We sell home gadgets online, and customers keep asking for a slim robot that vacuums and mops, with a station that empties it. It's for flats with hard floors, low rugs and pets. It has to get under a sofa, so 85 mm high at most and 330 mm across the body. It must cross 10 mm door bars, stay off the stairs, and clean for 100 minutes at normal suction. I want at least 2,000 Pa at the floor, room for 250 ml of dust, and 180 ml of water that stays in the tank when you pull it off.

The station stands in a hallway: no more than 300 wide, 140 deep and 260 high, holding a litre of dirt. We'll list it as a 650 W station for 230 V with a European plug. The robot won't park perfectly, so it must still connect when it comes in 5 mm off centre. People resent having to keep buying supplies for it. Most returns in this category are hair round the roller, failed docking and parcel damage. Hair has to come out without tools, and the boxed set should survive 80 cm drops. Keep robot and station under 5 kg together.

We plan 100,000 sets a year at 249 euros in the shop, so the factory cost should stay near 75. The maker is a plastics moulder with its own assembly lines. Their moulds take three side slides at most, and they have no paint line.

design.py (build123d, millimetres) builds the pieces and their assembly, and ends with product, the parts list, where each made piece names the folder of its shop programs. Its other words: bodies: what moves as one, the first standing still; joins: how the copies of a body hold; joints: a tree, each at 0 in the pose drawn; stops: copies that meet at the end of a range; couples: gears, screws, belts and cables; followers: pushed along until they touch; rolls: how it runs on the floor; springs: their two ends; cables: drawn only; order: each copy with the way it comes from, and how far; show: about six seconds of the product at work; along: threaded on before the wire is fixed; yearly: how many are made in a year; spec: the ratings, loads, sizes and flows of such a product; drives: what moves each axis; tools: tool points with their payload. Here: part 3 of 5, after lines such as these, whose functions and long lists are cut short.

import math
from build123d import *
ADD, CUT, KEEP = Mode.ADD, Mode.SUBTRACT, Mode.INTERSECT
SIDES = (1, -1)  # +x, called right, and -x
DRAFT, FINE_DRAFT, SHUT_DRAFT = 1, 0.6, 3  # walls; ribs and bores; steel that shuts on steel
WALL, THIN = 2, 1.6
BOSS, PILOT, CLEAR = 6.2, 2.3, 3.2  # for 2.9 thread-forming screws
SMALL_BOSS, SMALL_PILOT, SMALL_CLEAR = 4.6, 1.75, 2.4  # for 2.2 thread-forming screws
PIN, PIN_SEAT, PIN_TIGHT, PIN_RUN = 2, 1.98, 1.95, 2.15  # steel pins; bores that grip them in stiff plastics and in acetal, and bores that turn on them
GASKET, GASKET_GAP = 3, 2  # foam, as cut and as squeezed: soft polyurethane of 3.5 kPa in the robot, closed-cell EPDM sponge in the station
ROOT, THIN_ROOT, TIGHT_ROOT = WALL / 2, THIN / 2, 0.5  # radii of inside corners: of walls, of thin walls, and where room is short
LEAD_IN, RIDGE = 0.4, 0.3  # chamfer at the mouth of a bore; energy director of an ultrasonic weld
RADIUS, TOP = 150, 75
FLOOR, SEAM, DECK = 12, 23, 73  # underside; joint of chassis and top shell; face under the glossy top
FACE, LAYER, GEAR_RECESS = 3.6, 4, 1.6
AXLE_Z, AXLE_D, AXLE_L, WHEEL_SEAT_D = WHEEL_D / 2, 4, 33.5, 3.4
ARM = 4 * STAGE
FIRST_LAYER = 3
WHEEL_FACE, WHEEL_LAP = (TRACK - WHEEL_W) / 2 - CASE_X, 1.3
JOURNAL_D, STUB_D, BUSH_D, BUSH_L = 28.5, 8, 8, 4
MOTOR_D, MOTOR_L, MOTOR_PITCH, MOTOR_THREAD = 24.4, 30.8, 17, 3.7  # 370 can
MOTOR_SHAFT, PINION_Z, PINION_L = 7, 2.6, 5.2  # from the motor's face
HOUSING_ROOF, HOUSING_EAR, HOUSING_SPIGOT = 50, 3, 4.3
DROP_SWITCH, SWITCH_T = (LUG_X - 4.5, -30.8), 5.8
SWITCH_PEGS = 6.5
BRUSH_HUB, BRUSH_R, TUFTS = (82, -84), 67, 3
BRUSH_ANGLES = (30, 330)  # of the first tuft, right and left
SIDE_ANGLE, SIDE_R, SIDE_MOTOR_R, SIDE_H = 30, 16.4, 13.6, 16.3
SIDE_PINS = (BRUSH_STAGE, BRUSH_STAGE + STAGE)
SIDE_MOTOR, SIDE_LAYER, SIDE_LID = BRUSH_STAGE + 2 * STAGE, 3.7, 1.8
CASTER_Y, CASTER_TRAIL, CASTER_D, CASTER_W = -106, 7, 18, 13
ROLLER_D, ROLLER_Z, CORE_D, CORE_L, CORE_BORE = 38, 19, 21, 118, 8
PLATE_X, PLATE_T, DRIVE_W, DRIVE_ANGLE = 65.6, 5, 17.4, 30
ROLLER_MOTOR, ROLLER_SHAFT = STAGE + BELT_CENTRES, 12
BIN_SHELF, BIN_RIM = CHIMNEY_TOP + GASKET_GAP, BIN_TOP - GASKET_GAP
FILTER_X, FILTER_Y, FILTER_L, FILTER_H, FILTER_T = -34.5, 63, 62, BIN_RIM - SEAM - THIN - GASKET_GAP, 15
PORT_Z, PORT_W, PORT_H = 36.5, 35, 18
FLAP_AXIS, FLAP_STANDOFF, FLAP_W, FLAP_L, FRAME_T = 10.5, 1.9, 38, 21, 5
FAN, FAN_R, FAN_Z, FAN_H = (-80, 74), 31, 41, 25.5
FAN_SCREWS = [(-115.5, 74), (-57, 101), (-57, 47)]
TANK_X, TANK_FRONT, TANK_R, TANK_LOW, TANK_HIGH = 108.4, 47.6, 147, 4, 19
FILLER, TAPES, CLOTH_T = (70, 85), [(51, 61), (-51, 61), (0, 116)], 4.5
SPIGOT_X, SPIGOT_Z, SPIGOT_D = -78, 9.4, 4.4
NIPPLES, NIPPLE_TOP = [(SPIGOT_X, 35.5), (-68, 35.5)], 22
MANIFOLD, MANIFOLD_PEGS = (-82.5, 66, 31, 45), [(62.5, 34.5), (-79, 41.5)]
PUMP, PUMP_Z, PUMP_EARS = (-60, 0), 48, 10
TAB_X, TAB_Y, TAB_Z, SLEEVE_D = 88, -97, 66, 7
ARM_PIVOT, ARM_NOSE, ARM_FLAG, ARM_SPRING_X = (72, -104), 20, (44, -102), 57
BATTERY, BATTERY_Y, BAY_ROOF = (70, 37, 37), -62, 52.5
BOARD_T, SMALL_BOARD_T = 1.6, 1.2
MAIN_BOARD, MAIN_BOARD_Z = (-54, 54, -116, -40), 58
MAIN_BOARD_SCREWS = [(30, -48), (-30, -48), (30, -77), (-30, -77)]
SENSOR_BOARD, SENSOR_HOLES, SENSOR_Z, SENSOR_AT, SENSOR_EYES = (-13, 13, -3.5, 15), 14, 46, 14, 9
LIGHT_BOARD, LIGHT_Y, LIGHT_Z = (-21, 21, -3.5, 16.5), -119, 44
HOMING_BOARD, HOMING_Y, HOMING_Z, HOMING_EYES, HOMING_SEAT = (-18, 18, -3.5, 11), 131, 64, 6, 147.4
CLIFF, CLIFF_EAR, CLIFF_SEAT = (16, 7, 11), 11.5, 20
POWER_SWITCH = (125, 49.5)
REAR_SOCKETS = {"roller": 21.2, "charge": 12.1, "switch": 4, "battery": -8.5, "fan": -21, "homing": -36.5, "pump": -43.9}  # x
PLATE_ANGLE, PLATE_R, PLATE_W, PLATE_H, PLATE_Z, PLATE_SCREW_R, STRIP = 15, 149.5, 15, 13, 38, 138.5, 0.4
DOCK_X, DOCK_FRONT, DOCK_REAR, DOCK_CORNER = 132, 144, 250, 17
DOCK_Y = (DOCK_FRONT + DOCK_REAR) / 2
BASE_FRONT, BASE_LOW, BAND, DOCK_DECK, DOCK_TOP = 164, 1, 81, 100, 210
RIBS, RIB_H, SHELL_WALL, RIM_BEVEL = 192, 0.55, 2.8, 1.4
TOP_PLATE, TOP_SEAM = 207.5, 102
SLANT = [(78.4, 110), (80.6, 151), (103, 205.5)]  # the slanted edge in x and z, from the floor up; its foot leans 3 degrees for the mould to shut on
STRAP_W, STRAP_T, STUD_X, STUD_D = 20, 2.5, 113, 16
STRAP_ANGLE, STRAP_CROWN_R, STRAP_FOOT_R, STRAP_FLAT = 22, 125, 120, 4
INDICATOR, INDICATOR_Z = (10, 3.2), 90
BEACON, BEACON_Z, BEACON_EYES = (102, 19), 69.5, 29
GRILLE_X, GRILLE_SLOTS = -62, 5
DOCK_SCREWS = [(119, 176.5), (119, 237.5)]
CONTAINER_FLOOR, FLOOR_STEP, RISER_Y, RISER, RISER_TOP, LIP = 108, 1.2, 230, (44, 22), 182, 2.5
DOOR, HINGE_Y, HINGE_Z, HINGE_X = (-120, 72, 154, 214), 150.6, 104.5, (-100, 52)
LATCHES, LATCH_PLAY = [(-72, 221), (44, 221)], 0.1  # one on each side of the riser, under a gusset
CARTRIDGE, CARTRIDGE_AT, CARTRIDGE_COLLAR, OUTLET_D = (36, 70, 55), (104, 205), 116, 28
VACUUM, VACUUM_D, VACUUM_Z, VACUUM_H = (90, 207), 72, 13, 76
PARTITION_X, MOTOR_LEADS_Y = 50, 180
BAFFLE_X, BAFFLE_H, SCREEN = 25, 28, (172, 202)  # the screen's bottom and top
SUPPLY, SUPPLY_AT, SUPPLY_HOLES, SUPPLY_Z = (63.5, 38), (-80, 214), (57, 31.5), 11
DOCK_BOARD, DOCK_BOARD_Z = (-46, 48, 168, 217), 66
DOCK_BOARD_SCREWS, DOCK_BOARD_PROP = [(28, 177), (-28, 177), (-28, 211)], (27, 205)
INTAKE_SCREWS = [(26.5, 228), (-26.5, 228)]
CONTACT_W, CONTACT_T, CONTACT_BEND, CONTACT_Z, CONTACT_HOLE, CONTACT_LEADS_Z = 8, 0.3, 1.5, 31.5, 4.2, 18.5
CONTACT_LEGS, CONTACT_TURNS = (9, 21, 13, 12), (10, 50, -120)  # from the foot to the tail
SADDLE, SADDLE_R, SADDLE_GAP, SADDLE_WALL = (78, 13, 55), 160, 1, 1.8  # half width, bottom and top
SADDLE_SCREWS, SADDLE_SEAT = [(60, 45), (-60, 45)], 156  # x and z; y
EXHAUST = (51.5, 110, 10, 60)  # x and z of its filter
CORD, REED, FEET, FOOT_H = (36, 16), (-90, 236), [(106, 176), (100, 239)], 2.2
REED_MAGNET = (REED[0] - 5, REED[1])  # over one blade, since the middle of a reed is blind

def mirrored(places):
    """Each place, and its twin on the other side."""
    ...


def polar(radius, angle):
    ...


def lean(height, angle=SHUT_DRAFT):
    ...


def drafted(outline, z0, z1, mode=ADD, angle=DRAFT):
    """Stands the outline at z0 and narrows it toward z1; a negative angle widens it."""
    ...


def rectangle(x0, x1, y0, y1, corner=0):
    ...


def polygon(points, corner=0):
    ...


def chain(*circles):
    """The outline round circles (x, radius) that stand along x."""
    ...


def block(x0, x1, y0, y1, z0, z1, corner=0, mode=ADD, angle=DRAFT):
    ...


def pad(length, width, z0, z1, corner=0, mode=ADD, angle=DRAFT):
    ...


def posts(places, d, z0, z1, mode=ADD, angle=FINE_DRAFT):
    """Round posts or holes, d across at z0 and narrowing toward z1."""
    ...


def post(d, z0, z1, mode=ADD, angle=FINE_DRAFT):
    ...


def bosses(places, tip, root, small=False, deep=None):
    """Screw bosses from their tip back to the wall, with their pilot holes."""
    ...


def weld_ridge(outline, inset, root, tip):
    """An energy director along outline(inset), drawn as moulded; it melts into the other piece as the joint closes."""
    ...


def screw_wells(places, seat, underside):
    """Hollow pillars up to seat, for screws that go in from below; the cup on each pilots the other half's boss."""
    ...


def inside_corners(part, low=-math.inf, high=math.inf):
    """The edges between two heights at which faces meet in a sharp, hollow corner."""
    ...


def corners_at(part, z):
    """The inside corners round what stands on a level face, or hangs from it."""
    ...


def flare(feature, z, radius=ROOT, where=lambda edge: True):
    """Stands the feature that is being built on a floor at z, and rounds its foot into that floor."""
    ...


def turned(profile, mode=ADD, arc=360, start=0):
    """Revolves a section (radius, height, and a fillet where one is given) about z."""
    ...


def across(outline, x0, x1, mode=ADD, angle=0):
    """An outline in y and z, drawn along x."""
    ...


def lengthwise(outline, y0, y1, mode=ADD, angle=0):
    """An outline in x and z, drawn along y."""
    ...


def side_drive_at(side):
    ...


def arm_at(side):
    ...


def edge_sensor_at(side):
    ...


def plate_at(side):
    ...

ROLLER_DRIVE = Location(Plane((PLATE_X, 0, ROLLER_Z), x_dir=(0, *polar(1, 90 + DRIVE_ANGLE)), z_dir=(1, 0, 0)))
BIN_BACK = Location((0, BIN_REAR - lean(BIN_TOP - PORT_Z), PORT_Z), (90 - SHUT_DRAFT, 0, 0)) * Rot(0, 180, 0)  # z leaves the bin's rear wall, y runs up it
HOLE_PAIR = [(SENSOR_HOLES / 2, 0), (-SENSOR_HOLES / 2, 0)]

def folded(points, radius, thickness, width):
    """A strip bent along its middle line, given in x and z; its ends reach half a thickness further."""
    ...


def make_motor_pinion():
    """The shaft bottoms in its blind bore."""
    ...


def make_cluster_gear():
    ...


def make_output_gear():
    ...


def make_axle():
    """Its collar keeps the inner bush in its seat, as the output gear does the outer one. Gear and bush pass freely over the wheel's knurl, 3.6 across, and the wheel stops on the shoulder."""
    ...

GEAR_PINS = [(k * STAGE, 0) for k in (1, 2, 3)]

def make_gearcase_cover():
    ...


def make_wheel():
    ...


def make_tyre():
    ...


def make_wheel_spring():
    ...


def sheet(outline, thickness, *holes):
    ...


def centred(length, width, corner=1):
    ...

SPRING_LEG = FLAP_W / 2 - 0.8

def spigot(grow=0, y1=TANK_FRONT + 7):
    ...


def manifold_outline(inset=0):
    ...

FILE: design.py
def make_manifold():
    """One chamber leads from the tank to the pump; from the pump a lane runs to the middle of the drip lane."""
    x0, x1, y0, y1 = MANIFOLD
    low, floor, middle = TANK_LOW + 0.5, TANK_LOW + 2, (y0 + y1) / 2
    with BuildPart() as manifold:
        drafted(manifold_outline(), FLOOR, low)
        block(x0 + 1.5, SPIGOT_X + 3.6, y0 + 1.5, y1 - 1.5, FLOOR, floor, 1, CUT)
        block(SPIGOT_X + 5.2, x1 - 1.5, y0 + 1.5, middle, FLOOR, floor, 1, CUT)
        block(SPIGOT_X + 5.2, x1 - 1.5, middle + 1.5, y1 - 1.5, FLOOR, floor, 1, CUT)
        block(-3, 3, middle - 1, middle + 2.5, FLOOR, floor, mode=CUT)
        fillet(corners_at(manifold.part, floor), 0.75)
        for x, d in ((12, 1), (36, 1.2), (60, 1.5)):
            posts(mirrored([(x, y1 - 3.5)]), d, low, floor, CUT, -DRAFT)
        weld_ridge(manifold_outline, 0.75, FLOOR, FLOOR + RIDGE)
        block(SPIGOT_X + 4.05, SPIGOT_X + 4.75, y0 + 0.4, y1 - 0.4, FLOOR, FLOOR + RIDGE, angle=45)
        add(spigot())
        add(spigot(-1.2), mode=CUT)
    return manifold.part


def hose(k):
    """Silicone hose, 3 by 5, from the pump's nipple down onto the chassis's, over the manifold."""
    (x, y), start = NIPPLES[k], (PUMP[0] + (2 * k - 1) * 3.5, PUMP[1] + 14.5, PUMP_Z + 7)
    with BuildPart() as tube:
        with BuildLine() as way:
            Line(start, (start[0], start[1] + 6, start[2]))
            Spline((start[0], start[1] + 6, start[2]), (x, y, NIPPLE_TOP + 1), tangents=((0, 1, 0), (0, 0, -1)), tangent_scalars=(0.9, 1.1))
            Line((x, y, NIPPLE_TOP + 1), (x, y, NIPPLE_TOP - 6))
        with BuildSketch(Plane(start, z_dir=(0, 1, 0))):
            Circle(2.5)
            Circle(1.5, mode=CUT)
        sweep(path=way.line)
    return tube.part


def make_suction_hose():
    return hose(0)


def make_delivery_hose():
    return hose(1)


def cloth_outline():
    with BuildSketch() as outline:
        Circle(TANK_R - 3)
        add(rectangle(-TANK_X + 3, TANK_X - 3, TANK_FRONT + 0.4, 160), mode=KEEP)
        fillet(outline.vertices(), 8)
    return outline.sketch


def make_mop_cloth():
    """Its pile is 1.5 thicker than the room under the tank, so the robot's tail rests on it, with the 2 to 4 N that the wheels' springs leave."""
    return sheet(cloth_outline(), CLOTH_T)


def make_fastening_tape():
    return sheet(centred(100, 25, 2), 0.5)


# ---------------------------------------------------------------- station


def dock_outline(inset=0, front=DOCK_FRONT):
    return rectangle(inset - DOCK_X, DOCK_X - inset, front + inset, DOCK_REAR - inset, DOCK_CORNER - inset)


NOZZLE = (40, 22)
FACING_REAR = Plane((0, 0, 0), x_dir=(-1, 0, 0), z_dir=(0, 1, 0))  # its z is the product's y, and its y points up


def contact_path():
    """A contact's middle line, in x and z, from the end of its foot."""
    points, heading = [(0, CONTACT_T / 2)], 0
    for leg, turn in zip(CONTACT_LEGS, (*CONTACT_TURNS, 0)):
        points.append(tuple(a + b for a, b in zip(points[-1], polar(leg, heading))))
        heading += turn
    return points


def contact_at(side):
    """The foot lies so that the nose touches the middle of the docked robot's plate."""
    (along, out), (x, y) = contact_path()[-2], polar(PLATE_R + CONTACT_BEND + CONTACT_T, 90 - PLATE_ANGLE)
    out -= (CONTACT_BEND + CONTACT_T / 2) / math.cos(math.radians(CONTACT_TURNS[-1] / 2))
    return Location(Plane((side * (x + along), y + out, CONTACT_Z), x_dir=(-side, 0, 0), z_dir=(0, -1, 0)))


def front_openings(y0=BASE_FRONT - 2):
    """The nozzle's and the contact leads' holes, the beacon's window and the buzzer's grille, drawn out forward."""
    inside = BASE_FRONT + 4
    with BuildPart() as openings:
        lengthwise(Pos(0, PORT_Z) * centred(*NOZZLE, 3), inside, y0, angle=-DRAFT)
        lengthwise(Pos(0, CONTACT_LEADS_Z) * centred(7, 3.4, 1.5), inside, y0, angle=-DRAFT)  # behind the saddle and in front of a rib
        lengthwise(Pos(0, BEACON_Z) * centred(*BEACON, 3), BASE_FRONT + 1.1, y0, angle=-DRAFT)
        for x, width in ((0, 1.4), *mirrored([(BEACON_EYES + 2.5, 8)])):  # a slit for the centre beam; the side beams open outward
            lengthwise(Pos(x, BEACON_Z) * centred(width, 8, 0.5), inside, y0, angle=-DRAFT)
        for k in range(GRILLE_SLOTS):
            step = k - GRILLE_SLOTS // 2
            lengthwise(Pos(GRILLE_X + 2 * step, BEACON_Z + 2 + 2 * step) * Rot(0, 0, -45) * centred(17 - 5 * abs(step), 1.3, 0.5), inside, y0, angle=-DRAFT)
    return openings.part


def back_openings(y1=DOCK_REAR + 2):
    """Exhaust slots and the cord's hole, drawn out backward"""
    inside = DOCK_REAR - 4
    with BuildSketch() as cord_hole:
        with Locations(CORD):
            Circle(11.1 / 2)
            Rectangle(12, 10, mode=KEEP)
    with BuildPart() as openings:
        for x in range(PARTITION_X + 7, EXHAUST[1] - 4, 6):
            lengthwise(rectangle(x - 1.5, x + 1.5, EXHAUST[2] + 5, EXHAUST[3] - 4, 1), inside, y1, angle=-DRAFT)
        lengthwise(cord_hole.sketch, inside, y1, angle=-FINE_DRAFT)
    return openings.part


def tall_bosses(places, tip, underside):
    """Bosses for small screws on pillars that are cored from below."""
    posts(places, 7.4, tip - 6, underside + 1, angle=-FINE_DRAFT)
    posts(places, 4.6, tip - 8, underside - 1, CUT, -FINE_DRAFT)
    bosses(places, tip, tip - 6, small=True)


SUPPLY_SCREWS = [(SUPPLY_AT[0] + i * SUPPLY_HOLES[0] / 2, SUPPLY_AT[1] + j * SUPPLY_HOLES[1] / 2) for i in SIDES for j in SIDES]
INTAKE_Z = PORT_Z - NOZZLE[1] / 2 - 2


def make_station_base():
    floor, taper = BASE_LOW + WALL, 0.7
    with BuildPart() as base:
        drafted(dock_outline(front=BASE_FRONT), BAND, BASE_LOW, angle=taper)
        fillet(base.faces().sort_by(Axis.Z)[0].edges(), 2)
        with BuildPart(mode=Mode.PRIVATE) as shelf:  # closes the underside of the band
            drafted(dock_outline(WALL + 0.2), BAND, BAND + WALL)
            block(-140, 140, 140, BASE_FRONT + DOCK_CORNER - 6, BAND, BAND + WALL, mode=KEEP)
        add(shelf.part)
        drafted(dock_outline(WALL, BASE_FRONT), BAND, floor, CUT, taper)
        drafted(dock_outline(WALL, BASE_FRONT), BAND, BAND + WALL, CUT, -taper)
        # The wall that keeps the motor's exhaust from the electrics, with a notch that its two leads fill
        block(PARTITION_X - 0.6, PARTITION_X + 0.6, BASE_FRONT + WALL - 0.1, DOCK_REAR - WALL + 0.1, BAND, floor, angle=-0.5)
        fillet(inside_corners(base.part, high=BAND).filter_by(lambda edge: (edge @ 0.5).Z < BAND - 1), ROOT)
        fillet(corners_at(base.part, BAND).filter_by(lambda edge: edge.length > DOCK_CORNER), THIN_ROOT)
        block(PARTITION_X - 2, PARTITION_X + 2, MOTOR_LEADS_Y - 2.3, MOTOR_LEADS_Y + 2.3, BAND, BAND - 2.2, mode=CUT, angle=SHUT_DRAFT)
        # Inside: seats of the motor, supply, board, duct and exhaust filter
        tall_bosses(DOCK_BOARD_SCREWS, DOCK_BOARD_Z, BASE_LOW)
        screw_wells(mirrored(DOCK_SCREWS), BAND - 6, BASE_LOW)
        posts([VACUUM], 52.4, floor, floor + 4)
        block(-18, 18, BASE_FRONT + 9, BASE_FRONT + 10.8, floor, INTAKE_Z)
        posts([DOCK_BOARD_PROP], 2.6, DOCK_BOARD_Z, floor, angle=-FINE_DRAFT)
        fillet(corners_at(base.part, floor), THIN_ROOT)
        posts([VACUUM], 49, floor + 4, floor, CUT)
        with BuildPart():
            posts(mirrored(FEET), 11.4, floor, FOOT_H + WALL)
            bosses(SUPPLY_SCREWS, SUPPLY_Z, floor, small=True, deep=6.5)
            bosses(INTAKE_SCREWS, INTAKE_Z, floor, small=True)
        posts(mirrored(FEET), 8.6, BASE_LOW, FOOT_H, CUT)
        for x in (EXHAUST[0] + 14, EXHAUST[1] - 14):
            block(x - 0.7, x + 0.7, DOCK_REAR - 10, DOCK_REAR - 1.5, floor, EXHAUST[2])
        # Outside, on the front: the saddle's bosses, and for each contact a seat between two ribs and a stop
        with Locations(FACING_REAR):
            bosses(SADDLE_SCREWS, SADDLE_SEAT, BASE_FRONT + 1.5, deep=8.2)
        with Locations(*[contact_at(side) for side in SIDES]):
            wall = contact_at(1).position.Y - BASE_FRONT - 1.5
            bosses([(CONTACT_HOLE, 0)], 0, wall, small=True, deep=6.8)
            for y in (-CONTACT_W / 2 - 0.8, CONTACT_W / 2 + 0.8):
                block(1.5, 8, y - 0.6, y + 0.6, 1.5, wall, angle=-FINE_DRAFT)
            posts([(sum(CONTACT_LEGS[:2]) - 1.5, 0)], 2.6, 1, wall, angle=-FINE_DRAFT)
        add([front_openings(), back_openings()], mode=CUT)
    return base.part


def indicator_hole(y0=DOCK_FRONT - 2):
    with BuildPart() as hole:
        lengthwise(Pos(0, INDICATOR_Z) * centred(*INDICATOR, 1.4), DOCK_FRONT + 3.5, y0, angle=-FINE_DRAFT)
    return hole.part


def outlet_outline(grow=0, at=CARTRIDGE_AT):
    with BuildSketch() as outline, Locations(at):
        Circle(OUTLET_D / 2 + THIN + grow)
    return outline.sketch


def make_station_deck():
    under = DOCK_DECK - WALL
    with BuildPart() as deck:
        drafted(dock_outline(), BAND, DOCK_DECK, angle=FINE_DRAFT)
        drafted(dock_outline(WALL), BAND, under, CUT, FINE_DRAFT)
        fillet(corners_at(deck.part, under), TIGHT_ROOT)
        add(indicator_hole(), mode=CUT)
        # The rim that centres the container, its two air ports and the seats under them
        drafted(dock_outline(2.5), DOCK_DECK, DOCK_DECK + 1.8, angle=4)
        drafted(dock_outline(4), DOCK_DECK + 1.8, DOCK_DECK, CUT, 4)
        with Locations((0, RISER_Y)):
            pad(RISER[0] + 0.3, RISER[1] + 0.3, DOCK_DECK, under, 4, CUT, -DRAFT)
        with BuildSketch(mode=Mode.PRIVATE) as grille, Locations(CARTRIDGE_AT):  # its bars keep fingers from the fan
            Circle(OUTLET_D / 2)
            with GridLocations(7, 1, 3, 1):
                Rectangle(1.8, OUTLET_D, mode=CUT)
        drafted(grille.sketch, DOCK_DECK, under, CUT, -DRAFT)
        drafted(outlet_outline(), CONTAINER_FLOOR - WALL - LIP, DOCK_DECK, angle=-FINE_DRAFT)
        posts([CARTRIDGE_AT], OUTLET_D + 0.3, CONTAINER_FLOOR - WALL - LIP, DOCK_DECK, CUT)
        with BuildPart():  # the upper part of the wall round the motor's chamber
            block(PARTITION_X - 0.75, PARTITION_X + 0.75, DOCK_FRONT + 1.5, DOCK_REAR - 1.5, under, BAND, angle=0.5)
            block(PARTITION_X - 2, PARTITION_X + 2, DOCK_FRONT, BASE_FRONT + WALL + 0.2, BAND, BAND + WALL, mode=CUT)
        posts([VACUUM], VACUUM_D + 3.4, under, under - 5.5)
        posts([VACUUM], VACUUM_D + 0.6, under - 5.5, under, CUT)
        bosses(mirrored(DOCK_SCREWS), BAND - 6, under)
    return deck.part


def make_indicator_lens():
    """The face is z = 0; the lamp is glued into the socket behind."""
    with BuildPart() as lens:
        pad(INDICATOR[0] - 0.1, INDICATOR[1] - 0.1, -WALL, 0, 1.35, angle=FINE_DRAFT)
        pad(INDICATOR[0] + 4, 6.4, -WALL, -WALL - 1.2, 2)
        post(5.8, -WALL - 1.2, -WALL - 5.5)
        post(3.08, -WALL - 5.5, -WALL - 1, CUT, 0)
    return lens.part


def make_beacon_window():
    with BuildPart() as window:
        pad(BEACON[0] - 0.4, BEACON[1] - 0.4, 0, 1.2, 2.8)
        eyes = mirrored([(BEACON_EYES, 0.5)])
        posts(eyes, 8, 1.2, 2.2, angle=25)
        posts(eyes, 4.6, 2.2, 1.2, CUT, 25)
    return window.part


def intake_bore(y0=BASE_FRONT):
    with BuildPart() as bore:
        lengthwise(Pos(0, PORT_Z) * centred(NOZZLE[0] - 1.4, NOZZLE[1] - 1.4, 2), RISER_Y + RISER[1] / 2 - 2.6, y0, angle=-0.5)
        fillet(bore.faces().sort_by(Axis.Y)[-1].edges(), ROOT)
    return bore.part


def make_intake_duct():
    """From the nozzle back and up to the container's riser"""
    with BuildPart() as duct:
        block(-22.3, 22.3, BASE_FRONT + 4.1, RISER_Y + 5, INTAKE_Z, PORT_Z + NOZZLE[1] / 2 + 2)
        posts(INTAKE_SCREWS, 9, INTAKE_Z, INTAKE_Z + THIN)
        with Locations((0, RISER_Y)):
            pad(*RISER, CONTAINER_FLOOR - LIP, INTAKE_Z, 3.8, angle=-0.5)
            fillet(corners_at(duct.part, PORT_Z + NOZZLE[1] / 2 + 2).sort_by(SortBy.LENGTH)[-1], ROOT)
            pad(RISER[0] - 3, RISER[1] - 3, CONTAINER_FLOOR - LIP, PORT_Z + 6, 2.4, CUT, 0.5)
        posts(INTAKE_SCREWS, SMALL_CLEAR, INTAKE_Z, INTAKE_Z + THIN, CUT, -DRAFT)
        add(intake_bore(), mode=CUT)
    return duct.part


NOZZLE_END, NOZZLE_FACE, NOZZLE_LIFT = RADIUS + 0.5, (45.4, 27.8), 0.7
NOZZLE_L = BASE_FRONT + 0.4 - NOZZLE_END


def make_nozzle():
    """Its shoulder lies on the base at z = 0; its tube is squeezed into the base's wall and the duct, with a bead between them"""
    length, width = NOZZLE
    with BuildPart() as nozzle:
        with Locations((0, NOZZLE_LIFT)):
            pad(NOZZLE_FACE[0] + 0.6, NOZZLE_FACE[1] + 0.6, 0, NOZZLE_L, 2.5)
        pad(length + 0.8, width + 0.8, 0, -7, 3, angle=DRAFT)
        pad(length + 1.6, width + 1.6, -2.3, -3.5, 3.4, angle=25)
        pad(length - 3.2, width - 3.2, 0, -7, 1.6, CUT, -FINE_DRAFT)
        pad(length - 3.2, width - 3.2, 0, NOZZLE_L, 1.6, CUT, -1.5)
        with BuildPart():  # a tapered tongue enters the robot's duct from 8 off centre, and turns the robot until the ports lie within 1
            half, root, tip = length / 2 - 1.2, NOZZLE_L + GASKET + 2, NOZZLE_L + GASKET + 14
            lengthwise(polygon([(-half - 1, 0), (half + 1, 0), (half + 1, root - 1.5), (half - 8, tip), (8 - half, tip), (-half - 1, root - 1.5)], 3), 0, width)
            block(-half, half, width / 2 - 1.2, width / 2 + 0.6, NOZZLE_L, tip, mode=KEEP, angle=FINE_DRAFT)
    return nozzle.part


def make_nozzle_gasket():
    """The robot's dust duct backs into it"""
    return sheet(Pos(0, NOZZLE_LIFT) * centred(*NOZZLE_FACE, 2), GASKET, rectangle(1 - NOZZLE[0] / 2, NOZZLE[0] / 2 - 1, 1 - NOZZLE[1] / 2, NOZZLE[1] / 2 + 0.6))


def make_spring_contact():
    """A leaf that lies outside the base, behind the saddle. It presses with 0.8 N, and meets its stop at three quarters of its yield"""
    with BuildPart() as contact:
        add(folded(contact_path(), CONTACT_BEND, CONTACT_T, CONTACT_W))
        posts([(CONTACT_HOLE, 0)], SMALL_CLEAR, 0, 1, CUT, 0)
    return contact.part


SADDLE_BACK = BASE_FRONT + 0.2


def saddle_body(inset):
    half, low, high = SADDLE
    with BuildPart() as body:
        lengthwise(rectangle(inset - half, half - inset, low + inset, high - inset, 14 - inset), SADDLE_BACK, RADIUS - 30, angle=DRAFT)
        posts([(0, RADIUS + SADDLE_GAP - SADDLE_R)], 2 * (SADDLE_R + inset), 0, BAND, CUT, 0)
    return body.part


def make_docking_saddle():
    """Its hollow face leads the robot's round back onto the nozzle, and shrouds the contacts, whose noses stand out by 2"""
    with BuildPart() as saddle:
        add(saddle_body(0))
        add(saddle_body(SADDLE_WALL), mode=CUT)
        fillet(inside_corners(saddle.part), THIN_ROOT)
        with Locations(FACING_REAR):
            screw_wells(SADDLE_SCREWS, SADDLE_SEAT, RADIUS - 20)
        add(saddle_body(0), mode=KEEP)
        fillet(inside_corners(saddle.part).filter_by(lambda edge: (edge @ 0.5).Y < RADIUS), TIGHT_ROOT)
        lengthwise(Pos(0, PORT_Z + NOZZLE_LIFT) * centred(NOZZLE_FACE[0] + 1.6, NOZZLE_FACE[1] + 1.6, 3), RADIUS + 3.1, RADIUS - 10, CUT, -DRAFT)
        for x, _ in mirrored([polar(PLATE_R, 90 - PLATE_ANGLE)]):
            lengthwise(Pos(x, CONTACT_Z) * centred(14, CONTACT_W + 1), RADIUS + 2, RADIUS - 10, CUT, -DRAFT)
    return saddle.part

def make_lower_motor_mount():
    """Tight on the motor's foot and in the base's ring, it takes the starting torque"""
    high = VACUUM_Z - BASE_LOW - WALL
    with BuildPart() as mount:
        turned([(19, 0), (24.9, 0), (25.1, high + 5), (20.6, high + 5), (20.5, high), (18.8, high), (18.8, high - 0.1)])
    return mount.part


def make_upper_motor_mount():
    """Stretched over the fan's shroud, it seals the inlet to the deck"""
    r, high = VACUUM_D / 2, DOCK_DECK - WALL - VACUUM_Z - VACUUM_H + 1
    with BuildPart() as mount:
        turned([(r - 4.4, 0), (r - 0.4, 0), (r - 0.3, -4), (r + 2.4, -4), (r + 2.5, 2), (r + 0.1, 3), (r, high - 4), (r - 4.3, high - 4)])
        turned([(r - 3, high - 4), (r - 1.2, high - 4), (r - 1.5, high), (r - 2.7, high)])  # the deck squeezes this ridge by a quarter
    return mount.part


def make_exhaust_filter():
    return sheet(centred(EXHAUST[1] - EXHAUST[0] + 1, EXHAUST[3] - EXHAUST[2]), 8)


def ribbed_outline(z, inset=0):
    """The container's outline, with its ribs, at a height."""
    valleys = dock_outline(0.2 + RIB_H).face().outer_wire()

    def spot(k, out):
        at, along = valleys.position_at(k / RIBS % 1), valleys.tangent_at(k / RIBS % 1)
        normal = along.cross(Vector(0, 0, 1))
        return at + normal * math.copysign(1, normal.dot(at - Vector(0, DOCK_Y))) * (out - inset - lean(z - DOCK_DECK, 0.65)) + Vector(0, 0, z)

    return Wire([Edge.make_three_point_arc(spot(k, 0), spot(k + 0.5, RIB_H), spot(k + 1, 0)) for k in range(RIBS)])


def container_inset(z):
    """How far the container's inner face lies inside the station's outline."""
    return RIB_H + SHELL_WALL + lean(z - DOCK_DECK, 0.55)


def make_container():
    """The ribs run on over the bevel of its rim."""
    floor = CONTAINER_FLOOR + WALL
    with BuildPart() as container:
        add(Solid.make_loft([ribbed_outline(DOCK_DECK), ribbed_outline(DOCK_TOP - RIM_BEVEL), ribbed_outline(DOCK_TOP, RIM_BEVEL)], ruled=True))
        drafted(dock_outline(container_inset(DOCK_DECK) - FLOOR_STEP), DOCK_DECK, floor, CUT, 0.55)  # the floor is welded to this step
        drafted(dock_outline(container_inset(floor)), floor, TOP_PLATE, CUT, 0.55)
        drafted(dock_outline(container_inset(TOP_PLATE) + 2), TOP_PLATE, DOCK_TOP, CUT, -10)  # the top is welded under this lip
        weld_ridge(dock_outline, container_inset(floor) - 0.55, floor, floor - RIDGE)
        weld_ridge(dock_outline, container_inset(TOP_PLATE) + 1, TOP_PLATE, TOP_PLATE - RIDGE)
    return container.part


def make_container_top():
    under = TOP_PLATE - WALL
    studs = mirrored([(STUD_X, DOCK_Y)])
    with BuildPart() as top:
        drafted(dock_outline(container_inset(TOP_PLATE) + 0.1), TOP_PLATE, under, angle=FINE_DRAFT)
        block(TOP_SEAM - 0.35, TOP_SEAM + 0.35, DOCK_FRONT + 6, DOCK_REAR - 6, TOP_PLATE, TOP_PLATE - 0.4, mode=CUT, angle=10)
        for y in (DOCK_Y - 22, DOCK_Y + 22):
            block(-DOCK_X + 8, TOP_SEAM - 10, y - 0.7, y + 0.7, under, under - 5)
        for x in range(-100, 76, 25):  # they bear the vacuum's 500 N and prop the liner; the deep one turns the riser's jet away from the separator
            block(x - 0.7, x + 0.7, DOCK_Y - 46.8, DOCK_Y + 46.8, under, under - (BAFFLE_H if x == BAFFLE_X else 10), angle=0.5)
        block(SLANT[-1][0] + 0.1, SLANT[-1][0] + 1.5, DOCK_Y - 46, DOCK_Y + 46, under, under - 3)  # backs the separator
        posts([*LINER_GATES, FILTER_LINER_GATE], 6, under, under + 0.6, CUT, 30)  # clear the marks of the liners' gates
        posts(studs, 5.3, TOP_PLATE, under, CUT, -DRAFT)
    return top.part


def hinge_holes(side, inner, reach=3):
    """The bore of the left (-1) or right (1) hinge, from inner outward."""
    x = HINGE_X[side > 0]
    with BuildPart() as hole:
        with Locations(Plane.YZ):
            posts([(HINGE_Y, HINGE_Z)], PIN_RUN if inner else PIN_SEAT, x - side * inner, x + side * reach, angle=0)
    return hole.part


def hinge_seat(side, outer=DOCK_X):
    """A pin's seat in the floor, and its way in through the skirt."""
    with BuildPart() as seat:
        add(hinge_holes(side, 0, 5))
        with Locations(Plane.YZ):
            posts([(HINGE_Y, HINGE_Z)], 2.8, HINGE_X[side > 0] + side * 5, side * outer, angle=0)
    return seat.part


def knuckle(top):
    with BuildSketch() as section:
        with BuildLine():
            ThreePointArc((HINGE_Y - 2.2, HINGE_Z), (HINGE_Y, HINGE_Z - 2.15), (HINGE_Y + 2.2, HINGE_Z))
            Polyline((HINGE_Y + 2.2, HINGE_Z), (HINGE_Y + 2.27, top), (HINGE_Y - 2.27, top), (HINGE_Y - 2.2, HINGE_Z))
        make_face()
    return section.sketch


DOOR_TOP = CONTAINER_FLOOR - 1


def make_container_floor():
    top, (x0, x1, y0, y1) = CONTAINER_FLOOR + WALL, DOOR
    with BuildPart() as floor:
        drafted(dock_outline(container_inset(top) - FLOOR_STEP + 0.1), top, CONTAINER_FLOOR, angle=FINE_DRAFT)
        drafted(dock_outline(container_inset(top) - FLOOR_STEP + 0.2), CONTAINER_FLOOR, DOCK_DECK + 2.1, angle=FINE_DRAFT)
        drafted(dock_outline(container_inset(top) - FLOOR_STEP + 1.6), DOCK_DECK + 2.1, CONTAINER_FLOOR, CUT, FINE_DRAFT)
        block(x0 + 4, x1 - 4, y0 + 4, y1 - 4, top, CONTAINER_FLOOR, 4, CUT, -DRAFT)
        with BuildPart():  # the rim that locates the liners, and through its gaps the separator
            drafted(dock_outline(LINER_INSET + LINER_T + 0.1), top, top + 2, angle=4)
            drafted(dock_outline(LINER_INSET + LINER_T + 1.4), top, top + 2, CUT, -4)
            block(SLANT[0][0] - 2, SLANT[0][0] + 0.2, DOCK_FRONT, DOCK_REAR, top, top + 2, mode=CUT, angle=-4)
        with BuildPart():  # gussets against the vacuum, which lifts the door
            wall = DOCK_REAR - LINER_INSET - LINER_T - 0.15
            for x in (-100, -72, -44, 44, 64):
                block(x - 0.7, x + 0.7, y1 - 3, wall, top, top + 14, angle=FINE_DRAFT)
            across(polygon([(y1 - 4, top), (wall + 1, top), (wall + 1, top + 14), (wall - 3, top + 14), (y1 - 4, top + 1)]), x0, x1, KEEP)
        with Locations(CARTRIDGE_AT):
            pad(CARTRIDGE[0] + 3.4, CARTRIDGE[1] + 3.4, top, CARTRIDGE_COLLAR, 9.7, angle=FINE_DRAFT)
            pad(CARTRIDGE[0] + 0.4, CARTRIDGE[1] + 0.4, CARTRIDGE_COLLAR, CONTAINER_FLOOR, 8.2, CUT, -0.5)
            pad(CARTRIDGE[0] + 2.8, CARTRIDGE[1] + 2.8, CONTAINER_FLOOR, top + 0.4, 9.4, CUT, 30)  # leads the sealing ring in
        with BuildPart() as riser:
            with Locations((0, RISER_Y)):
                pad(RISER[0] + 2, RISER[1] + 2, top, RISER_TOP, 4.5, angle=FINE_DRAFT)
            flare(riser, top, THIN_ROOT)
        with Locations((0, RISER_Y)):
            pad(RISER[0] - 2, RISER[1] - 2, CONTAINER_FLOOR, RISER_TOP, 2.6, CUT, FINE_DRAFT)
        for side, x in zip((-1, 1), HINGE_X):
            across(knuckle(CONTAINER_FLOOR), x, x + side * 4)
            add(hinge_seat(side), mode=CUT)
        posts(LATCHES, 8, CONTAINER_FLOOR, DOOR_TOP - WALL + LATCH_PLAY, angle=DRAFT)
        posts(LATCHES, SMALL_BOSS, DOOR_TOP - WALL + LATCH_PLAY, DOOR_TOP - 4, angle=0)
        posts(LATCHES, SMALL_BOSS, top, top + 0.6)
        posts(LATCHES, SMALL_PILOT, DOOR_TOP - 4, top - 0.4, CUT, 0.5)
        posts([REED_MAGNET], 9, CONTAINER_FLOOR, DOCK_DECK + 2)
        posts([REED_MAGNET], 6.1, DOCK_DECK + 2, DOCK_DECK + 4, CUT, 0)
        posts([REED_MAGNET], 4, DOCK_DECK + 4, CONTAINER_FLOOR, CUT)
    return floor.part


def make_container_door():
    with BuildPart() as door:
        block(*DOOR, DOOR_TOP, DOOR_TOP - WALL, 7)
        for side, x in zip((-1, 1), HINGE_X):
            across(knuckle(DOOR_TOP), x - side * 0.3, x - side * 8.3)
            block(x - side * 0.3, x - side * 8.3, HINGE_Y + 1.4, DOOR[2] + 1, DOOR_TOP, DOOR_TOP - WALL, angle=0)
            add(hinge_holes(side, 8.5), mode=CUT)
        for y in (DOOR[2] + 14, DOOR[3] - 14):
            block(DOOR[0] + 8, DOOR[1] - 8, y - 0.6, y + 0.6, DOOR_TOP - WALL, DOOR_TOP - 5.5)
    return door.part


def make_door_gasket():
    """The vacuum draws the door onto it"""
    x0, x1, y0, y1 = DOOR
    return sheet(rectangle(*DOOR, 7), 1.5, rectangle(x0 + 4, x1 - 4, y0 + 4, y1 - 4, 4))


def make_door_latch():
    """A turn button"""
    with BuildPart() as latch:
        with Locations(Rot(0, 0, -90)):
            outline = chain((0, 5.2), (14, 3.8))
            drafted(outline, -0.8, 0, angle=70)  # the ramp that draws the door in
            drafted(outline, -0.8, -2)
            block(6, 15, -0.8, 0.8, -2, -4)
        post(SMALL_BOSS + 0.2, 0, -2, CUT, 0)
    return latch.part


def lip_seal(spigot, reach):
    """A sleeve that is stretched over spigot(grow). Its lip flares outward, so the outside air presses it onto the face that lies reach above the deck."""
    knee, tip = reach - LIP, reach + 0.6
    with BuildPart() as seal:
        drafted(spigot(2), knee, 0)
        drafted(spigot(2), knee, tip, angle=-35)
        drafted(spigot(-0.5), knee, 0, CUT, -0.5)
        drafted(spigot(0.7), knee, tip, CUT, -35)
    return seal.part


def make_riser_gasket():
    return lip_seal(lambda grow: centred(RISER[0] + 2 * grow, RISER[1] + 2 * grow, 3.8 + grow), CONTAINER_FLOOR - DOCK_DECK)


def make_outlet_gasket():
    return lip_seal(lambda grow: outlet_outline(grow, (0, 0)), CONTAINER_FLOOR - WALL - DOCK_DECK)


LINER_INSET, LINER_T, LINER_RIB, LINER_DRAFT = 3.6, 1.5, 10, 0.55
LINER_RIBS = {-1: (-87, -62, -37, -12, 12, 37, 62), 1: (-87, -60, -31, 31, 55)}  # x, on the front and the rear wall
LINER_GATES = [(places[2], DOCK_Y + way * 44.5) for way, places in LINER_RIBS.items()]  # on top of a rib of each wall
FILTER_LINER_GATE = (DOCK_X - LINER_INSET - LINER_T / 2 - lean(SLANT[-1][1] - SLANT[0][1], LINER_DRAFT), DOCK_Y)  # on top of the end wall


def liner_room(inset):
    with BuildPart() as room:
        drafted(dock_outline(LINER_INSET + inset), SLANT[0][1], SLANT[-1][1], angle=LINER_DRAFT)
    return room.part


def beyond_slant(side, past=5):
    """All that lies to the right (1) or left (-1) of the slanted edge."""
    with BuildPart() as half:
        lengthwise(polygon([*SLANT, (side * 140, SLANT[-1][1]), (side * 140, SLANT[0][1])][::-side]), DOCK_FRONT - past, DOCK_REAR + past)
    return half.part


def liner(side):
    with BuildPart() as wall:
        add(liner_room(0))
        add([liner_room(LINER_T), beyond_slant(-side)], mode=CUT)
    return wall.part


def make_dirt_liner():
    """The pale wall behind the ribs, which hides the dirt. Its own ribs carry the container's long walls from floor to top: at 20 kPa they give 0.5."""
    inside = (DOCK_REAR - DOCK_FRONT) / 2 - LINER_INSET - LINER_T
    with BuildPart() as wall:
        for way, places in LINER_RIBS.items():
            for x in places:
                block(x - 0.5, x + 0.5, DOCK_Y + way * (inside - LINER_RIB), DOCK_Y + way * (inside + 2), SLANT[0][1] + 2.2, SLANT[-1][1], angle=-0.5)
        add(liner_room(0.5), mode=KEEP)
        add(liner(-1))
        fillet(inside_corners(wall.part).filter_by(lambda edge: edge.length > 2 * LINER_RIB), LINER_T / 2)
    return wall.part


def make_filter_liner():
    """The darker wall round the filter."""
    return liner(1)


SEPARATOR_SLOTS = [DOCK_Y + 4.7 * k for k in range(-9, 10)]


def make_separator():
    """The wall between the dirt and the filter. The air leaves by the slots at its top, over a heap of 1.2 L."""
    (x0, z0), (x1, z1), (x2, z2) = SLANT
    with BuildPart() as separator:
        lengthwise(polygon([*SLANT, (x2 - 2, z2), (x1 - 1.8, z1 + 0.3), (x0 - 1.8, z0)]), DOCK_FRONT, DOCK_REAR)
        add(liner_room(LINER_T + 0.05), mode=KEEP)
        with Locations(*[(0, y) for y in SEPARATOR_SLOTS]):
            across(rectangle(-1.2, 1.2, *SCREEN, 0.8), x1 + 5, x2 + 1, CUT, -0.5)
    return separator.part


STRAP_HALF = STUD_X + STRAP_W / 2


def strap_line(lift):
    """Half of the strap's course, from its crown outward, so far above its underside."""
    s, c = math.sin(math.radians(STRAP_ANGLE)), math.cos(math.radians(STRAP_ANGLE))
    crown, foot = STRAP_CROWN_R + lift, STRAP_FOOT_R + STRAP_T - lift
    height = (crown + foot) * (1 - c) + STRAP_FLAT * s + lift
    a = (crown * s, height - crown * (1 - c))
    b = (a[0] + STRAP_FLAT * c, a[1] - STRAP_FLAT * s)
    return (0, height), a, b, (b[0] + foot * s, lift), (STRAP_HALF, lift)


def make_strap():
    with BuildSketch() as section:
        with BuildLine():
            for lift in (0, STRAP_T):
                crown, a, b, c, end = strap_line(lift)
                ThreePointArc((-a[0], a[1]), crown, a)
                for side in SIDES:
                    Line((side * a[0], a[1]), (side * b[0], b[1]))
                    TangentArc((side * c[0], c[1]), (side * b[0], b[1]), tangent=(-side, 0))
                    Line((side * c[0], c[1]), (side * end[0], end[1]))
            for side in SIDES:
                Line((side * STRAP_HALF, 0), (side * STRAP_HALF, STRAP_T))
        make_face()
    with BuildPart() as strap:
        lengthwise(section.sketch, -STRAP_W, STRAP_W)
        drafted(chain((-STUD_X, STRAP_W / 2), (STUD_X, STRAP_W / 2)), 0, 40, KEEP, 0)
        posts(mirrored([(STUD_X, 0)]), 5.2, 0, STRAP_T, CUT, 0)
    return strap.part


STUD_L, STUD_SLOT = 13, 1
STUD_RIM, STUD_CROWN = 1, 2.9
STUD_DOME = ((STUD_D / 2) ** 2 + (STUD_CROWN - STUD_RIM) ** 2) / (2 * (STUD_CROWN - STUD_RIM))


def make_stud():
    with BuildSketch() as section:
        with BuildLine():
            Polyline((0, STUD_CROWN), (0, -STUD_L), (2.1, -STUD_L), (2.5, 0.4 - STUD_L), (2.5, 0), (STUD_D / 2, 0), (STUD_D / 2, STUD_RIM))
            RadiusArc((STUD_D / 2, STUD_RIM), (0, STUD_CROWN), -STUD_DOME)
        make_face()
    with BuildPart() as stud:
        revolve(Plane.XZ * section.sketch, Axis.Z)
        pad(STUD_D, STUD_SLOT, -STUD_L, 1.2 - STUD_L, mode=CUT, angle=0)  # a driver holds it here against the lock nut
    return stud.part


# ---------------------------------------------------------------- circuit boards


def board(outline, holes, thickness):
    with BuildPart() as bare:
        block(*outline, 0, thickness, 2, angle=0)
        posts(holes, SMALL_CLEAR, 0, thickness, CUT, 0)
    return bare.part


def make_main_board():
    with BuildPart() as main:
        add(board(MAIN_BOARD, MAIN_BOARD_SCREWS, BOARD_T))
        posts([(REAR_SOCKETS["battery"], MAIN_BOARD[3] - 4.6)], 3, 0, BOARD_T, CUT, 0)  # peg of the Micro-Fit socket
    return main.part


def make_proximity_board():
    return board(SENSOR_BOARD, HOLE_PAIR, SMALL_BOARD_T)


def make_light_board():
    return board(LIGHT_BOARD, HOLE_PAIR, SMALL_BOARD_T)


def make_homing_board():
    return board(HOMING_BOARD, HOLE_PAIR, SMALL_BOARD_T)


def make_station_board():
    return board(DOCK_BOARD, DOCK_BOARD_SCREWS, BOARD_T)


# ---------------------------------------------------------------- bought parts


def make_screw(d, length, pointed=True):
    """Pan head, thread-forming or ISO 7045."""
    r, head, tip = d / 2, (0.95 if pointed else 1) * d, 0.8 * d if pointed else 0.3
    with BuildPart() as screw:
        turned([(0, -length), (0.2 * r if pointed else r - 0.3, -length), (r, tip - length), (r, 0), (head, 0), (head, 0.45 * d), (0.63 * d, 0.83 * d), (0, 0.83 * d)])
        with PolarLocations(0, 2, 0, 180):
            pad(d, 0.22 * d, 0.83 * d, 0.35 * d, mode=CUT, angle=0)
    return screw.part


def make_pin(length):
    with BuildPart() as pin:
        post(PIN, 0, length, angle=0)
        chamfer(pin.edges().filter_by(GeomType.CIRCLE), 0.2)
    return pin.part


def make_ring(bore, outside, width):
    with BuildPart() as ring:
        post(outside, 0, width, angle=0)
        post(bore, 0, width, CUT, 0)
    return ring.part


def make_disc(d, height):
    with BuildPart() as disc:
        post(d, 0, height, angle=0)
        chamfer(disc.edges().filter_by(GeomType.CIRCLE), 0.2)
    return disc.part


def make_nut():
    with BuildPart() as nut:
        with BuildSketch():
            RegularPolygon(4, 6, major_radius=False)
            Circle(2.5, mode=CUT)
        extrude(amount=4.7)
        turned([(2.5, 4.7), (3.75, 4.7), (3.2, 6.2), (2.5, 6.2)])  # the nylon insert
    return nut.part


def make_foot():
    with BuildPart() as foot:
        post(8, FOOT_H, 0, angle=15)
    return foot.part


def motor_can(d, length, boss, shaft, pitch):
    """The face lies on z = 0, and the shaft points to +z."""
    with BuildPart() as can:
        post(d, 0, 4 - length, angle=0)
        fillet(can.faces().sort_by(Axis.Z)[-1].edges(), 0.8)
        post(d - 1, 4 - length, -length, angle=0)
        post(boss, 0, 1.6, angle=0)
        with Locations((0.33 * d, 0), (-0.33 * d, 0)):
            pad(0.4, 2.4, -length, -length - 2.5, angle=0)
        posts([(0, side * pitch / 2) for side in SIDES], 2.5, 0, -MOTOR_THREAD, CUT, 0)
        post(d - 9, -4, 4.5 - length, CUT, 0)
        post(shaft + 0.04, 2, -length, CUT, 0)
    return can.part


def motor_rotor(d, length, shaft, front):
    with BuildPart() as rotor:
        post(shaft, -length, front, angle=0)
        chamfer(rotor.edges().group_by(Axis.Z)[-1], 0.2)
        post(d - 10, -4.1, 4.6 - length, angle=0)
    return rotor.part


def make_wheel_motor():
    with BuildPart() as motor:
        add(motor_can(MOTOR_D, MOTOR_L, 6.4, PIN, MOTOR_PITCH))
        add(Pos(0, 0, -MOTOR_L - 2.6) * make_ring(5, MOTOR_D - 1, 1.2))  # the encoder's board, with its Hall sensor
        block(-2, 2, 8.5, 10.5, -MOTOR_L - 2.6, -MOTOR_L - 6, angle=0)
    return motor.part


def make_wheel_rotor():
    with BuildPart() as rotor:
        add(motor_rotor(MOTOR_D, MOTOR_L, PIN, MOTOR_SHAFT))
        post(PIN, -MOTOR_L, -MOTOR_L - 6, angle=0)
        post(14, -MOTOR_L - 3.4, -MOTOR_L - 6, angle=0)  # the encoder's magnet
    return rotor.part


def make_brush_motor():
    return motor_can(32, 19.5, 6.4, PIN, MOTOR_PITCH)


def make_brush_rotor():
    return motor_rotor(32, 19.5, PIN, MOTOR_SHAFT)


def make_roller_motor():
    return motor_can(27.7, 37.8, 10, 2.3, 16)


def make_roller_rotor():
    return motor_rotor(27.7, 37.8, 2.3, ROLLER_SHAFT)


def impeller(d, eye, z0, z1, blades):
    with BuildPart() as wheel:
        post(d, z0, z0 + math.copysign(1.2, z1 - z0), angle=0)
        with PolarLocations((d + eye) / 4 - 1, blades), Locations(Rot(0, 0, 38)):
            pad((d - eye) / 2 + 1, 0.9, z0, z1, angle=0)
    return wheel.part


def make_blower():
    """Brushless suction unit: it draws in from below and blows out backward."""
    with BuildPart() as blower:
        post(2 * FAN_R, 0, 17, angle=0)
        block(-12, 10, 10, FAN_R + 3, 0, 17, angle=0)
        post(30, 17, FAN_H, angle=0)
        ears = [(x - FAN[0], y - FAN[1]) for x, y in FAN_SCREWS]
        for x, y in ears:
            with Locations(Rot(0, 0, math.degrees(math.atan2(y, x)))):
                drafted(chain((FAN_R - 3, 3.5), (math.hypot(x, y), 3.5)), 0, WALL, angle=0)
        posts(ears, CLEAR, 0, WALL, CUT, 0)
        post(2 * FAN_R - 3, 1.5, 15.5, CUT, 0)
        block(-10.5, 8.5, 10, FAN_R + 3, 1.5, 15.5, mode=CUT, angle=0)
        post(32, 0, 2, CUT, 0)
        post(3.06, 15, 19, CUT, 0)
        post(20, 18, 24, CUT, 0)
    return blower.part


def make_blower_impeller():
    with BuildPart() as rotor:
        add(impeller(52, 26, 14.8, 2.5, 9))
        post(3, 14, 19, angle=0)
        post(19, 18.1, 23.9, angle=0)
    return rotor.part


def make_vacuum_motor():
    """Through-flow vacuum motor: the air comes in at the top and leaves by the windows of its frame."""
    shroud = VACUUM_H - 22
    with BuildPart() as motor:
        turned([(0, 0), (20.9, 0), (20.9, 8), (28, 12), (28, shroud - 3), (VACUUM_D / 2, shroud), (VACUUM_D / 2, VACUUM_H), (0, VACUUM_H)])
        turned([(0, 6), (17, 6), (17, shroud - 3), (VACUUM_D / 2 - 1, shroud + 1.5), (VACUUM_D / 2 - 1, VACUUM_H - 1), (14, VACUUM_H - 1), (14, VACUUM_H), (0, VACUUM_H)], CUT)
        with PolarLocations(24, 4, 45):
            pad(16, 14, 14, 26, mode=CUT, angle=0)
        with PolarLocations(0, 2, 0, 180):
            pad(2 * 26, 6, shroud - 2, shroud + 3, angle=0)
        post(8.06, 2, shroud + 4, CUT, 0)
    return motor.part


def make_vacuum_rotor():
    with BuildPart() as rotor:
        post(8, 2.1, VACUUM_H - 9, angle=0)
        post(30, 10, VACUUM_H - 28, angle=0)
        add(impeller(64, 26, VACUUM_H - 12, VACUUM_H - 2.5, 9))
    return rotor.part


def make_pump():
    with BuildPart() as pump:
        block(-7, 7, -4, 14, 0, 14, 1, angle=0)
        pad(2 * PUMP_EARS + 5, 6, 0, THIN, 1, angle=0)
        posts([(side * PUMP_EARS, 0) for side in SIDES], SMALL_CLEAR, 0, THIN, CUT, 0)
        with Locations(Plane.XZ):
            posts([(0, 7)], 12, 4, 22, angle=0)
            posts([(3.5, 7), (-3.5, 7)], 3.6, -14, -20, angle=0)
    return pump.part


def make_battery():
    length, width, height = BATTERY
    with BuildPart() as pack:
        across(rectangle(-width / 2, width / 2, 0, height, 9.2), -length / 2, length / 2)
    return pack.part


def make_cliff_sensor():
    length, width, height = CLIFF
    with BuildPart() as sensor:
        pad(length, width, FLOOR + 0.5, FLOOR + 0.5 + height, 0.5, angle=0)
        block(length / 2 - 1, CLIFF_EAR + 2.5, -2.5, 2.5, CLIFF_SEAT, CLIFF_SEAT + THIN, angle=0)
        posts([(CLIFF_EAR, 0)], SMALL_CLEAR, CLIFF_SEAT, CLIFF_SEAT + THIN, CUT, 0)
        posts([(4, 0), (-4, 0)], 4.5, FLOOR, FLOOR + 4, CUT, 0)
    return sensor.part


LEVER_HINGE = (-5.4, 5.3)


def make_drop_switch():
    with BuildPart() as case:
        block(-6.4, 6.4, -1.5, 5, -SWITCH_T / 2, SWITCH_T / 2, 0.4, angle=0)
        posts([(side * SWITCH_PEGS / 2, 0) for side in SIDES], 2, -SWITCH_T, SWITCH_T, CUT, 0)
        posts([LEVER_HINGE], 1.3, -1.7, 1.7, CUT, 0)
        with Locations((-5.08, -3), (0, -3), (5.08, -3)):
            pad(0.5, 4, -0.6, 0.6, angle=0)
    return case.part


def make_drop_switch_lever():
    with BuildPart() as lever:
        with Locations(Location((*LEVER_HINGE, 0), (0, 0, 12.5))):
            post(1.2, -1.6, 1.6, angle=0)
            block(0, 10.8, -0.15, 0.15, -1.6, 1.6, angle=0)
    return lever.part


def make_power_switch():
    with BuildPart() as housing:
        pad(15, 10.5, 0, 1.5, 1, angle=0)
        pad(13.2, 8.2, 0, -10.5, angle=0)
        lengthwise(polygon([(-6.55, -1.9), (-7.3, -2.4), (-6.55, -6.8), (6.55, -6.8), (7.3, -2.4), (6.55, -1.9)]), -1.9, 1.9)
        pad(11.2, 6.8, 2, -4, mode=CUT, angle=0)
        with Locations((0, 0), (5, 0)):
            pad(0.8, 2.8, -10.5, -16.5, angle=0)
        with Locations(Plane.XZ):
            posts([(0, 0.75)], 1.3, -3.85, 3.85, CUT, 0)
    return housing.part


def make_power_rocker():
    with BuildPart() as rocker:
        with Locations(Location((0, 0, 0.75), (0, -11, 0))):
            lengthwise(polygon([(0, 1.05), (5, 2), (5, -2), (-5, -2), (-5, 2)]), -3.25, 3.25)
            with Locations(Plane.XZ):
                post(1.2, -3.8, 3.8, angle=0)
    return rocker.part


def make_tact_switch():
    with BuildPart() as body:
        pad(6, 6, 0, 3.5, angle=0)
        with Locations((0, 2.25), (0, -2.25)):
            pad(9, 0.7, 0, 0.3, angle=0)
        post(3.6, 3.5, 2.45, CUT, 0)
    return body.part


def make_tact_plunger():
    with BuildPart() as plunger:
        post(3.5, 2.7, 5, angle=0)
    return plunger.part


def make_light_barrier():
    with BuildPart() as fork:
        pad(6.4, 4.2, 0, 5.4, angle=0)
        pad(3, 5, 5.4, 1.2, mode=CUT, angle=0)
    return fork.part


def make_reed_switch():
    with BuildPart() as reed:
        pad(16, 5, 0, -3.5, 1, angle=0)
    return reed.part


def make_lamp():
    with BuildPart() as lamp:
        turned([(0, 0), (1.9, 0), (1.9, 1), (1.5, 1), (1.5, 5.15, 1.4), (0, 5.15)])
        pad(3, 0.5, 0, -4, angle=0)
    return lamp.part


def make_supply():
    length, width = SUPPLY
    with BuildPart() as supply:
        pad(length, width, 0, BOARD_T, angle=0)
        with GridLocations(*SUPPLY_HOLES, 2, 2):
            post(SMALL_CLEAR, 0, BOARD_T, CUT, 0)
        block(-3, 15, -9, 11, BOARD_T, 20, 1, angle=0)  # transformer
        block(-22, -13, -14, -4, BOARD_T, 14, angle=0)  # mains choke
        posts([(-13, 8)], 12, BOARD_T, 21, angle=0)
        posts([(21, 6), (21, -6)], 8, BOARD_T, 15, angle=0)
        with Locations((length / 2 - 3, 0), (3 - length / 2, 0)):
            pad(5, 9, BOARD_T, 9, angle=0)
    return supply.part


CARTRIDGE_PLUG, CARTRIDGE_RING, CARTRIDGE_FOAM = 7.5, (2.9, 3), 4  # height of the plug; place and section of the ring; wall of the sleeve


def cartridge_outline(inset=0):
    return centred(CARTRIDGE[0] - 2 * inset, CARTRIDGE[1] - 2 * inset, max(8 - inset, 2))


def make_filter_cartridge():
    """Pleats on a plug and a flange, with the outlet downward and a tab to pull it by."""
    length, width, height = CARTRIDGE
    z, square = CARTRIDGE_RING
    with BuildPart() as cartridge:
        drafted(cartridge_outline(-3), 0, -WALL, angle=0)
        drafted(cartridge_outline(), 0, CARTRIDGE_PLUG, angle=0)
        drafted(cartridge_outline(-1), z - 0.3, z + square + 0.3, CUT, 0)
        drafted(cartridge_outline(1.85), 0, CARTRIDGE_PLUG, angle=0)
        drafted(cartridge_outline(7.5), CARTRIDGE_PLUG, height - 2, angle=0)
        with GridLocations(1, 4, 1, 15):
            pad(length - 2 * CARTRIDGE_FOAM - 1, 1.6, CARTRIDGE_PLUG, height - 2, angle=0)
        drafted(cartridge_outline(0.5), height - 2, height, angle=0)
        drafted(cartridge_outline(8.5), 2, height - 2, CUT, 0)
        post(OUTLET_D - 1, -WALL, 3, CUT, 0)
        block(-10, 10, -width / 2 - 2.5, -width / 2, -WALL, -7, angle=0)
        block(-10, 10, -width / 2 - 14, -width / 2, -5.4, -7, 1, angle=0)
    return cartridge.part


def make_cartridge_seal():
    """A ring of closed-cell sponge, 3 square, in a groove 3.6 wide. The floor's collar squeezes it by 30%, and 17 N pull it out."""
    square = CARTRIDGE_RING[1]
    return sheet(cartridge_outline(1.85 - square), square, cartridge_outline(1.85))


def make_cartridge_foam():
    """The washable sleeve round the pleats, which comes out with them."""
    return sheet(cartridge_outline(0.5), CARTRIDGE[2] - 2 - CARTRIDGE_PLUG, centred(CARTRIDGE[0] - 1 - 2 * CARTRIDGE_FOAM, CARTRIDGE[1] - 1 - 2 * CARTRIDGE_FOAM))


def make_cord_bushing():
    with BuildPart() as bushing:
        turned([(3, -9), (4.65, -9), (6.05, -2.3), (5.45, -2.3), (5.45, 0), (3, 0)])
        pad(14, 9.8, -10, 1, mode=KEEP, angle=0)
        turned([(3, 0), (7.05, 0), (7.05, 6, 0.8), (3, 6)])
    return bushing.part


def make_mains_plug():
    """CEE 7/17: pins 4.8 across at 19 pitch."""
    with BuildPart() as plug:
        turned([(0, 0), (18.4, 0), (18.4, 18, 1), (11, 22), (9, 40), (5, 44), (4.5, 60), (0, 60)])
        pad(40, 31, -1, 61, mode=KEEP, angle=0)
        posts([(9.5, 0), (-9.5, 0)], 4.8, 0, -19, angle=0)
    return plug.part


# ---------------------------------------------------------------- where the copies stand

UP, DOWN, FRONT, REAR, RIGHT, LEFT = (0, 0, 1), (0, 0, -1), (0, -1, 0), (0, 1, 0), (1, 0, 0), (-1, 0, 0)
OVER, TO_FRONT, TO_REAR = Rot(180, 0, 0), Rot(90, 0, 0), Rot(-90, 0, 0)


def at(places, z, frame=Location(), turn=Location()):
    return [frame * Pos(x, y, z) * turn for x, y in places]


def each(frames, places, z, turn=Location()):
    return [place for frame in frames for place in at(places, z, frame, turn)]


ARMS, SIDE_DRIVES, PLATES, CONTACTS = ([frame(side) for side in SIDES] for frame in (arm_at, side_drive_at, plate_at, contact_at))
WHEEL_MOTORS = [arm * Rot(0, 0, 90 - side * 90) for side, arm in zip(SIDES, ARMS)]
BRUSH_MOTORS = each(SIDE_DRIVES, [(SIDE_MOTOR, 0)], SIDE_H + SIDE_LID, OVER)
MOTOR_HOLES = [(0, side * MOTOR_PITCH / 2) for side in SIDES]
WHEELS = each(ARMS, [(ARM, 0)], WHEEL_FACE)
CLUSTERS = [arm * Pos(*pin, FIRST_LAYER + k * LAYER) for arm in ARMS for k, pin in enumerate(GEAR_PINS)]
CLUSTERS += [drive * Pos(x, 0, SIDE_LAYER + FACE + (k + 1) * LAYER) * OVER for drive in SIDE_DRIVES for k, x in enumerate(SIDE_PINS)]
PINIONS = [motor * Pos(0, 0, PINION_Z) for motor in ARMS + BRUSH_MOTORS]
HUBS = [Location((side * BRUSH_HUB[0], BRUSH_HUB[1], 0), (0, 0, angle)) for side, angle in zip(SIDES, BRUSH_ANGLES)]
DROP_SWITCHES = [Pos(side * DROP_SWITCH[0], DROP_SWITCH[1], HOUSING_ROOF + SWITCH_T / 2) * turn for side, turn in zip(SIDES, (OVER, Rot(0, 0, 180)))]
CASTER = Pos(0, CASTER_Y)
ROLLER = ROLLER_DRIVE * Pos(0, 0, -PLATE_X)
IDLE_END = ROLLER * Pos(0, 0, -CORE_L / 2) * OVER
SLEEVES = at(mirrored([(TAB_X, TAB_Y), ARM_PIVOT]), TAB_Z - 1.4)
BARRIERS = mirrored([(ARM_FLAG[0], ARM_FLAG[1] - 1.8)])
BOARD_TOP = MAIN_BOARD_Z + BOARD_T
SENSORS = [drive * Location((SENSOR_AT, 0, SENSOR_Z - FLOOR - WALL), (0, 0, 90 - side * 90)) for side, drive in zip(SIDES, SIDE_DRIVES)] + [edge_sensor_at(side) for side in SIDES]
LIGHTS, HOMING = Location((0, LIGHT_Y, LIGHT_Z), (0, 0, 180)), Location((0, HOMING_Y, HOMING_Z), (0, 180, 0))
ROCKER = Pos(*POWER_SWITCH, FLOOR) * OVER
FILTER = Location(Plane((FILTER_X + FILTER_T, FILTER_Y, BIN_RIM - FILTER_H / 2), x_dir=REAR, z_dir=LEFT))
FLAP = BIN_BACK * Pos(0, FLAP_AXIS, FLAP_STANDOFF)
FLAP_SPRING = FLAP * Pos(SPRING_LEG, 0) * Rot(0, -90, 0)
LENS = Pos(0, DOCK_FRONT + 0.1, INDICATOR_Z) * TO_FRONT
BUSHING = Pos(CORD[0], DOCK_REAR - lean(BAND - CORD[1], 0.7), CORD[1]) * TO_REAR
PLUG = Location(Plane((-110, DOCK_REAR + 50, 15.5), x_dir=REAR, z_dir=RIGHT))
STUDS = mirrored([(STUD_X, DOCK_Y)])

if __name__ == "__main__":
    small_screw, screw, motor_screw = make_screw(2.2, 6.5), make_screw(2.9, 9.5), make_screw(2.5, 5, pointed=False)
    long_pin, pin, door_pin, magnet, bush = make_pin(20), make_pin(16), make_pin(12), make_disc(6, 2), make_ring(AXLE_D + 0.03, BUSH_D, BUSH_L)
    cluster, pinion, output_gear, axle, cover, wheel, tyre = make_cluster_gear(), make_motor_pinion(), make_output_gear(), make_axle(), make_gearcase_cover(), make_wheel(), make_tyre()
    wheel_motor, wheel_rotor, wheel_spring, drop_switch, drop_lever = make_wheel_motor(), make_wheel_rotor(), make_wheel_spring(), make_drop_switch(), make_drop_switch_lever()
